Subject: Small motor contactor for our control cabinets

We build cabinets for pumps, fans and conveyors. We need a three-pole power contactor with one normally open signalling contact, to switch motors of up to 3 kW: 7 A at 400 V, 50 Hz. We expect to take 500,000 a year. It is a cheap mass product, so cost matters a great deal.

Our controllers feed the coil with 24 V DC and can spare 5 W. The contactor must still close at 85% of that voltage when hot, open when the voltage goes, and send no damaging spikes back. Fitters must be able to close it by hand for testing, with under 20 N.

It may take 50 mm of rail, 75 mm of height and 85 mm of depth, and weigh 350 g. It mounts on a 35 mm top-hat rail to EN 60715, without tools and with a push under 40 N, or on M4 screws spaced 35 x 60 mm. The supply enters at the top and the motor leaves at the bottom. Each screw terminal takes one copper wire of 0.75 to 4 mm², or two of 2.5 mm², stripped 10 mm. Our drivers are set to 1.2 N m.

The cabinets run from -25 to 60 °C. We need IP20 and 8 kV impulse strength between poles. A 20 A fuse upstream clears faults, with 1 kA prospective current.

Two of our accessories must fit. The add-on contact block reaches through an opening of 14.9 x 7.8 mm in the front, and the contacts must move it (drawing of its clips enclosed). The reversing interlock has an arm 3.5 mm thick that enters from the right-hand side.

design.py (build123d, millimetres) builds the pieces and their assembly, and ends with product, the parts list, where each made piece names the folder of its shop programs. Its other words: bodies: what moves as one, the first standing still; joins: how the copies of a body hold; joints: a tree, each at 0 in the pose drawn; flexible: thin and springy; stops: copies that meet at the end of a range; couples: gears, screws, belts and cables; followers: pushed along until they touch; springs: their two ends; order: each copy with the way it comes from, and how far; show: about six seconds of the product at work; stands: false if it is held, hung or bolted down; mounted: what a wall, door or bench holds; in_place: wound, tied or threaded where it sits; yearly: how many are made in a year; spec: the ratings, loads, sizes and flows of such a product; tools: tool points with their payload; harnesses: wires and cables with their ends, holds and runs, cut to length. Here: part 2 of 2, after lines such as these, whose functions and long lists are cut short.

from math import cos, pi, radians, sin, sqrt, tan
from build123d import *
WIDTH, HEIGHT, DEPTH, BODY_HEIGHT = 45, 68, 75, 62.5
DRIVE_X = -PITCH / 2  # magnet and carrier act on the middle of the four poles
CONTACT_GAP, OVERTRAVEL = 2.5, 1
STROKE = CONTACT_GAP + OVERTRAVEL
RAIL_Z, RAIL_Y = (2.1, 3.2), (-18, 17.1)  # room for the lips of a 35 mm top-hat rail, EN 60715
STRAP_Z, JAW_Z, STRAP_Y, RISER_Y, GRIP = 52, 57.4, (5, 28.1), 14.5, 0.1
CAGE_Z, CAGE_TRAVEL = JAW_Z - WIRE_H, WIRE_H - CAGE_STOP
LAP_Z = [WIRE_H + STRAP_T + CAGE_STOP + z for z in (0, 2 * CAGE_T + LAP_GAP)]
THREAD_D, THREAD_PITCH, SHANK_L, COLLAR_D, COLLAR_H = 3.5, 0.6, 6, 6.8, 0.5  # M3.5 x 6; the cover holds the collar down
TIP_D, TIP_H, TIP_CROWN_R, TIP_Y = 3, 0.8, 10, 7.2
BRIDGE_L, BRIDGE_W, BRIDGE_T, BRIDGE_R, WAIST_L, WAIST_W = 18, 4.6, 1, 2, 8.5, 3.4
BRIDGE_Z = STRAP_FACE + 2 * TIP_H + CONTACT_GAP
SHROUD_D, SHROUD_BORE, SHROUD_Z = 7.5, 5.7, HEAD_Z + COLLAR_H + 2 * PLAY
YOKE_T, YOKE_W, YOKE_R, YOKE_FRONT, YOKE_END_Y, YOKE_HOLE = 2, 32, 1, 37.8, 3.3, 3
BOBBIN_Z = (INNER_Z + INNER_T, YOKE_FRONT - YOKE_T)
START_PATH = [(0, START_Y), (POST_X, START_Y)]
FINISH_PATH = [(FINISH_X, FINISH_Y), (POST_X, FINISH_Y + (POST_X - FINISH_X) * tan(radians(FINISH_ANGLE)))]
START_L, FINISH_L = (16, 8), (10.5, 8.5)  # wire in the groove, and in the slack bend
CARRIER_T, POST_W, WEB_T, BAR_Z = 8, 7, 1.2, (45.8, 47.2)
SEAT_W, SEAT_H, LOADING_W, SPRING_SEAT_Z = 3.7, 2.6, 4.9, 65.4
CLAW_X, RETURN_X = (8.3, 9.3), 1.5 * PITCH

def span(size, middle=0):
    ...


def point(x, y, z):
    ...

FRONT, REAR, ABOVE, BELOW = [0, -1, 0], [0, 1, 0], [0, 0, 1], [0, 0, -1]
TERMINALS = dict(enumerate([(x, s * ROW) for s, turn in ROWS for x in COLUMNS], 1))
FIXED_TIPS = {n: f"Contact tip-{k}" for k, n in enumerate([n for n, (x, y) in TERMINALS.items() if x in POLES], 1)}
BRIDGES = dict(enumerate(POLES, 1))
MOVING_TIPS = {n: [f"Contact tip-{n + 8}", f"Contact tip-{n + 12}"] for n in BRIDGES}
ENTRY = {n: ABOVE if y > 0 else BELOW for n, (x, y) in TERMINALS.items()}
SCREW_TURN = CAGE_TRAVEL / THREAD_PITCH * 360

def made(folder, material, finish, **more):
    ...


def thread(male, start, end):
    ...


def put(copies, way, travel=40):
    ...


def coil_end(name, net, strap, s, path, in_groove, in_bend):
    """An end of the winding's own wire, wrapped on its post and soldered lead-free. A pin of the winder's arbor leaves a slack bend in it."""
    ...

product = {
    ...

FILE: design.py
    "pieces": {
        "Base": made("base", "PA6-GF30 V0", "#2f302c plastic"),
        "Contact housing": made("contact_housing", "PA6-GF30 V0", "#2f302c plastic"),
        "Front cover": made("front_cover", "PA6-GF30 V0", "#c6c5be plastic"),
        "Carrier": made("carrier", "PBT-GF30 V0", "#262724 plastic"),
        "Bobbin": made("bobbin", "PBT-GF30 V0", "#e4dfcf plastic"),
        "Winding": made("winding", "copper winding", "copper"),
        "Outer yoke": made("outer_yoke", "steel DC01", "zinc steel"),
        "Inner yoke": made("inner_yoke", "steel DC01", "zinc steel"),
        "Magnet": made("magnet", "ceramic ferrite magnet", "dark grey"),
        "Plunger": made("plunger", "cold-heading steel C10C", "nickel", set=True),
        "Armature": made("armature", "steel DC01", "nickel"),
        "Shim": made("shim", "stainless steel 304", "nickel"),
        "Damping pad": made("damping_pad", "rubber EPDM", "black rubber"),
        "Coupling spring": made("coupling_spring", "stainless spring steel 301", "stainless steel", flexible=True),
        "Return spring": made("return_spring", "stainless steel 304", "stainless steel"),  # both coil springs are of hard-drawn spring wire
        "Contact spring": made("contact_spring", "stainless steel 304", "stainless steel"),
        "Rail spring": made("rail_spring", "stainless spring steel 301", "stainless steel", flexible=True),
        "Bridge": made("bridge", "brass C260", "brass"),
        "Contact tip": made("contact_tip", "silver contact AgNi", "silver"),
        "Terminal strap": made("terminal_strap", "brass C260", "silver"),
        "Terminal cage": made("terminal_cage", "steel DC01", "zinc steel", threads=thread(False, *LAP_Z)),
        "Coil strap": made("coil_strap", "phosphor bronze", "silver", flexible=True),
        "Terminal screw": made("terminal_screw", "bolt steel 23MnB4", "zinc steel", threads=thread(True, -SHANK_L, -THREAD_PITCH)),
        "Coil tape": {"bought": "self-adhesive polyester insulating tape 17 x 0.05, class F, three turns", "finish": "yellow plastic", "material": "polyester film",
                      "grams": 0.3, "flexible": True},
        "Varistor": {"bought": "disc varistor 10 mm, 38 V DC, 0.05 W, lead pitch 7.5", "finish": "blue plastic", "material": "ceramic ZnO varistor", "grams": 1},
    },
    "bodies": {
        "frame": ["Base-1"],
        "carrier": ["Carrier-1", "Plunger-1", "Armature-1", "Armature-2", "Shim-1", "Shim-2", "Coupling spring-1"],
        **{f"bridge {n}": [f"Bridge-{n}", *MOVING_TIPS[n]] for n in BRIDGES},
        **{f"screw {n}": [f"Terminal screw-{n}"] for n in TERMINALS},
        **{f"cage {n}": [f"Terminal cage-{n}"] for n in TERMINALS},
    },
    "joins": [
        ["Contact housing-1", "Base-1", "snap"], ["Front cover-1", "Contact housing-1", "snap"], ["Rail spring-1", "Base-1", "snap"],
        ["Damping pad-1", "Base-1", "glue"], ["Coil tape-1", "Winding-1", "glue"],
        ["Winding-1", "Bobbin-1", "linked"], ["Plunger-1", "Coupling spring-1", "stake"], ["Carrier-1", "Coupling spring-1", "snap"],
        *[join for n in (1, 2) for join in (
            ["Plunger-1", f"Armature-{n}", "stake"], [f"Shim-{n}", f"Armature-{n}", "weld"],
            [f"Magnet-{n}", f"Inner yoke-{n}", "glue"], [f"Magnet-{n}", f"Outer yoke-{n}", "glue"],
            [f"Coil strap-{n}", "Bobbin-1", "press"], ["Varistor-1", f"Coil strap-{n}", "solder"])],
        *[[f"Terminal strap-{n}", "Contact housing-1", "press"] for n in TERMINALS],
        *[[tip, f"Terminal strap-{n}", "weld"] for n, tip in FIXED_TIPS.items()],
        *[[tip, f"Bridge-{n}", "weld"] for n in BRIDGES for tip in MOVING_TIPS[n]],
    ],
    "joints": [
        {"name": "stroke", "type": "slide", "on": "frame", "moves": "carrier", "at": point(DRIVE_X, 0, YOKE_FRONT), "axis": REAR, "range": [0, STROKE]},
        *[{"name": f"lift {n}", "type": "slide", "on": "carrier", "moves": f"bridge {n}", "at": point(x, 0, BRIDGE_Z), "axis": FRONT, "range": [0, OVERTRAVEL]}
          for n, x in BRIDGES.items()],
        *[{"name": f"screw {n}", "type": "hinge", "on": "frame", "moves": f"screw {n}", "at": point(x, y, SHROUD_Z), "axis": REAR, "range": [0, SCREW_TURN]}
          for n, (x, y) in TERMINALS.items()],
        *[{"name": f"clamp {n}", "type": "slide", "on": "frame", "moves": f"cage {n}", "at": point(x, y, JAW_Z), "axis": FRONT, "range": [0, CAGE_TRAVEL]}
          for n, (x, y) in TERMINALS.items()],
    ],
    "couples": [{"follows": f"clamp {n}", "drive": f"screw {n}", "ratio": THREAD_PITCH / 360, "between": [f"Terminal cage-{n}", f"Terminal screw-{n}"]} for n in TERMINALS],
    "stops": [
        {"joint": "stroke", "at": 0, "between": ["Shim-2", "Inner yoke-1"]},
        {"joint": "stroke", "at": STROKE, "between": ["Shim-1", "Outer yoke-1"]},
        *[{"joint": f"lift {n}", "at": 0, "between": [f"Bridge-{n}", "Carrier-1"]} for n in BRIDGES],
        *[{"joint": f"clamp {n}", "at": end, "between": [f"Terminal cage-{n}", f"Terminal strap-{n}"]} for n in TERMINALS for end in (0, CAGE_TRAVEL)],
    ],
    "followers": [{"joint": f"lift {n}", "between": [MOVING_TIPS[n][0], FIXED_TIPS[n]], "toward": -1} for n in BRIDGES],
    "springs": [
        *[{"copy": f"Return spring-{n}", "from": ["frame", point(x, 0, BOBBIN_Z[1])], "to": ["carrier", point(x, 0, BAR_Z[0])]}
          for n, x in enumerate(span(2 * RETURN_X, DRIVE_X), 1)],
        *[{"copy": f"Contact spring-{n}", "from": [f"bridge {n}", point(x, 0, BRIDGE_Z + BRIDGE_T)], "to": ["carrier", point(x, 0, SPRING_SEAT_Z)]}
          for n, x in BRIDGES.items()],
    ],
    # The coil's ends are the only wires. From A1 (+24 V) to A2 it is wound anticlockwise, seen from the front; the magnets' north faces lie on the outer yokes
    "harnesses": [coil_end("Coil start", "A1", "Coil strap-1", 1, START_PATH, *START_L), coil_end("Coil finish", "A2", "Coil strap-2", -1, FINISH_PATH, *FINISH_L)],
    "order": [
        *[{"group": f"armature {n}", "steps": [{"put": [f"Armature-{n}"]}, put([f"Shim-{n}"], way)]} for n, way in ((1, REAR), (2, FRONT))],
        # The coil is wound, soldered and tested before it goes into the drive
        {"group": "coil", "steps": [{"put": ["Bobbin-1"]}, put(["Coil strap-1", "Coil strap-2"], FRONT), {"put": ["Winding-1"], "in_place": "wound"},
                                    {"put": ["Coil tape-1"], "in_place": "wound"}, put(["Varistor-1"], REAR)]},
        {"put": ["Plunger-1"]}, put(["@armature 1"], FRONT), put(["Coupling spring-1"], FRONT), put(["Carrier-1"], ABOVE),
        put(["Return spring-1", "Return spring-2"], REAR), put(["@coil"], REAR, 50),
        put(["Inner yoke-1"], ABOVE), put(["Inner yoke-2"], BELOW), put(["@armature 2"], REAR),
        put(["Magnet-1"], ABOVE), put(["Outer yoke-1"], ABOVE), put(["Magnet-2"], BELOW), put(["Outer yoke-2"], BELOW),
        *[{"group": f"bridge {n}", "steps": [{"put": [f"Bridge-{n}"]}, put(MOVING_TIPS[n], REAR)]} for n in BRIDGES],
        *[{"put": [f"@bridge {n}"], "path": [[0, -SEAT_H - TIP_H, 0], [0, 0, BRIDGE_L]]} for n in BRIDGES],
        put([f"Contact spring-{n}" for n in BRIDGES], ABOVE),
        {"group": "base", "steps": [{"put": ["Base-1"]}, put(["Damping pad-1"], FRONT, 50)]},
        put(["@base"], REAR, 50), {"put": ["Rail spring-1"], "path": [[0, 0, -12], [0, 10, 0]]},
        *[{"group": f"terminal {n}", "steps": [{"put": [f"Terminal strap-{n}"]}, *([put([FIXED_TIPS[n]], FRONT)] if n in FIXED_TIPS else []),
                                              put([f"Terminal cage-{n}"], way), put([f"Terminal screw-{n}"], FRONT)]} for n, way in ENTRY.items()],
        # A1 and A2 go into the housing first, so that their tongues come down squarely on the coil straps' knees
        {"group": "housing", "steps": [{"put": ["Contact housing-1"]}, *[put([f"@terminal {n}"], way) for n, way in ENTRY.items() if n not in FIXED_TIPS]]},
        put(["@housing"], FRONT, 50),
        *[put([f"@terminal {n}"], ENTRY[n]) for n in FIXED_TIPS],
        put(["Front cover-1"], FRONT, 80),
    ],
    "show": [
        {"move": {f"screw {n}": SCREW_TURN / 2 for n in TERMINALS if n not in FIXED_TIPS}, "seconds": 2},
        *[{"move": {"stroke": travel}, "seconds": 0.7} for travel in (STROKE, STROKE, 0, STROKE, STROKE, 0)],
    ],
    "stands": False,
    "mounted": ["Base-1"],
    "spec": {
        "size": [WIDTH, DEPTH, HEIGHT], "grams": 296, "volts": 400, "amps": 7, "hz": 50, "ka": 1, "bil_kv": 8, "watts_lost": 4.7, "cooling": "AN", "ip": 20,
        "celsius": [-25, 60],
        "work": [{"drive": "stroke", "by": "finger", "out": "lift 1", "travel": OVERTRAVEL}],  # the test by hand; in service the 24 V DC coil drives it
        "loads": [{"joint": "screw 1", "newton_metres": 1.2}, *[{"on": f"Terminal strap-{n}", "newtons": 50, "way": ENTRY[n]} for n in (1, 6)]],
        "mates": [["Base-1", "DIN foot", point(0, sum(RAIL_Y) / 2, RAIL_Z[1]), FRONT]],
        "swap": {"pull": FRONT, "grip": "Contact housing-1", "release": "Rail spring-1", "live": False, "tools": False},  # pushed down and swung off
    },
}
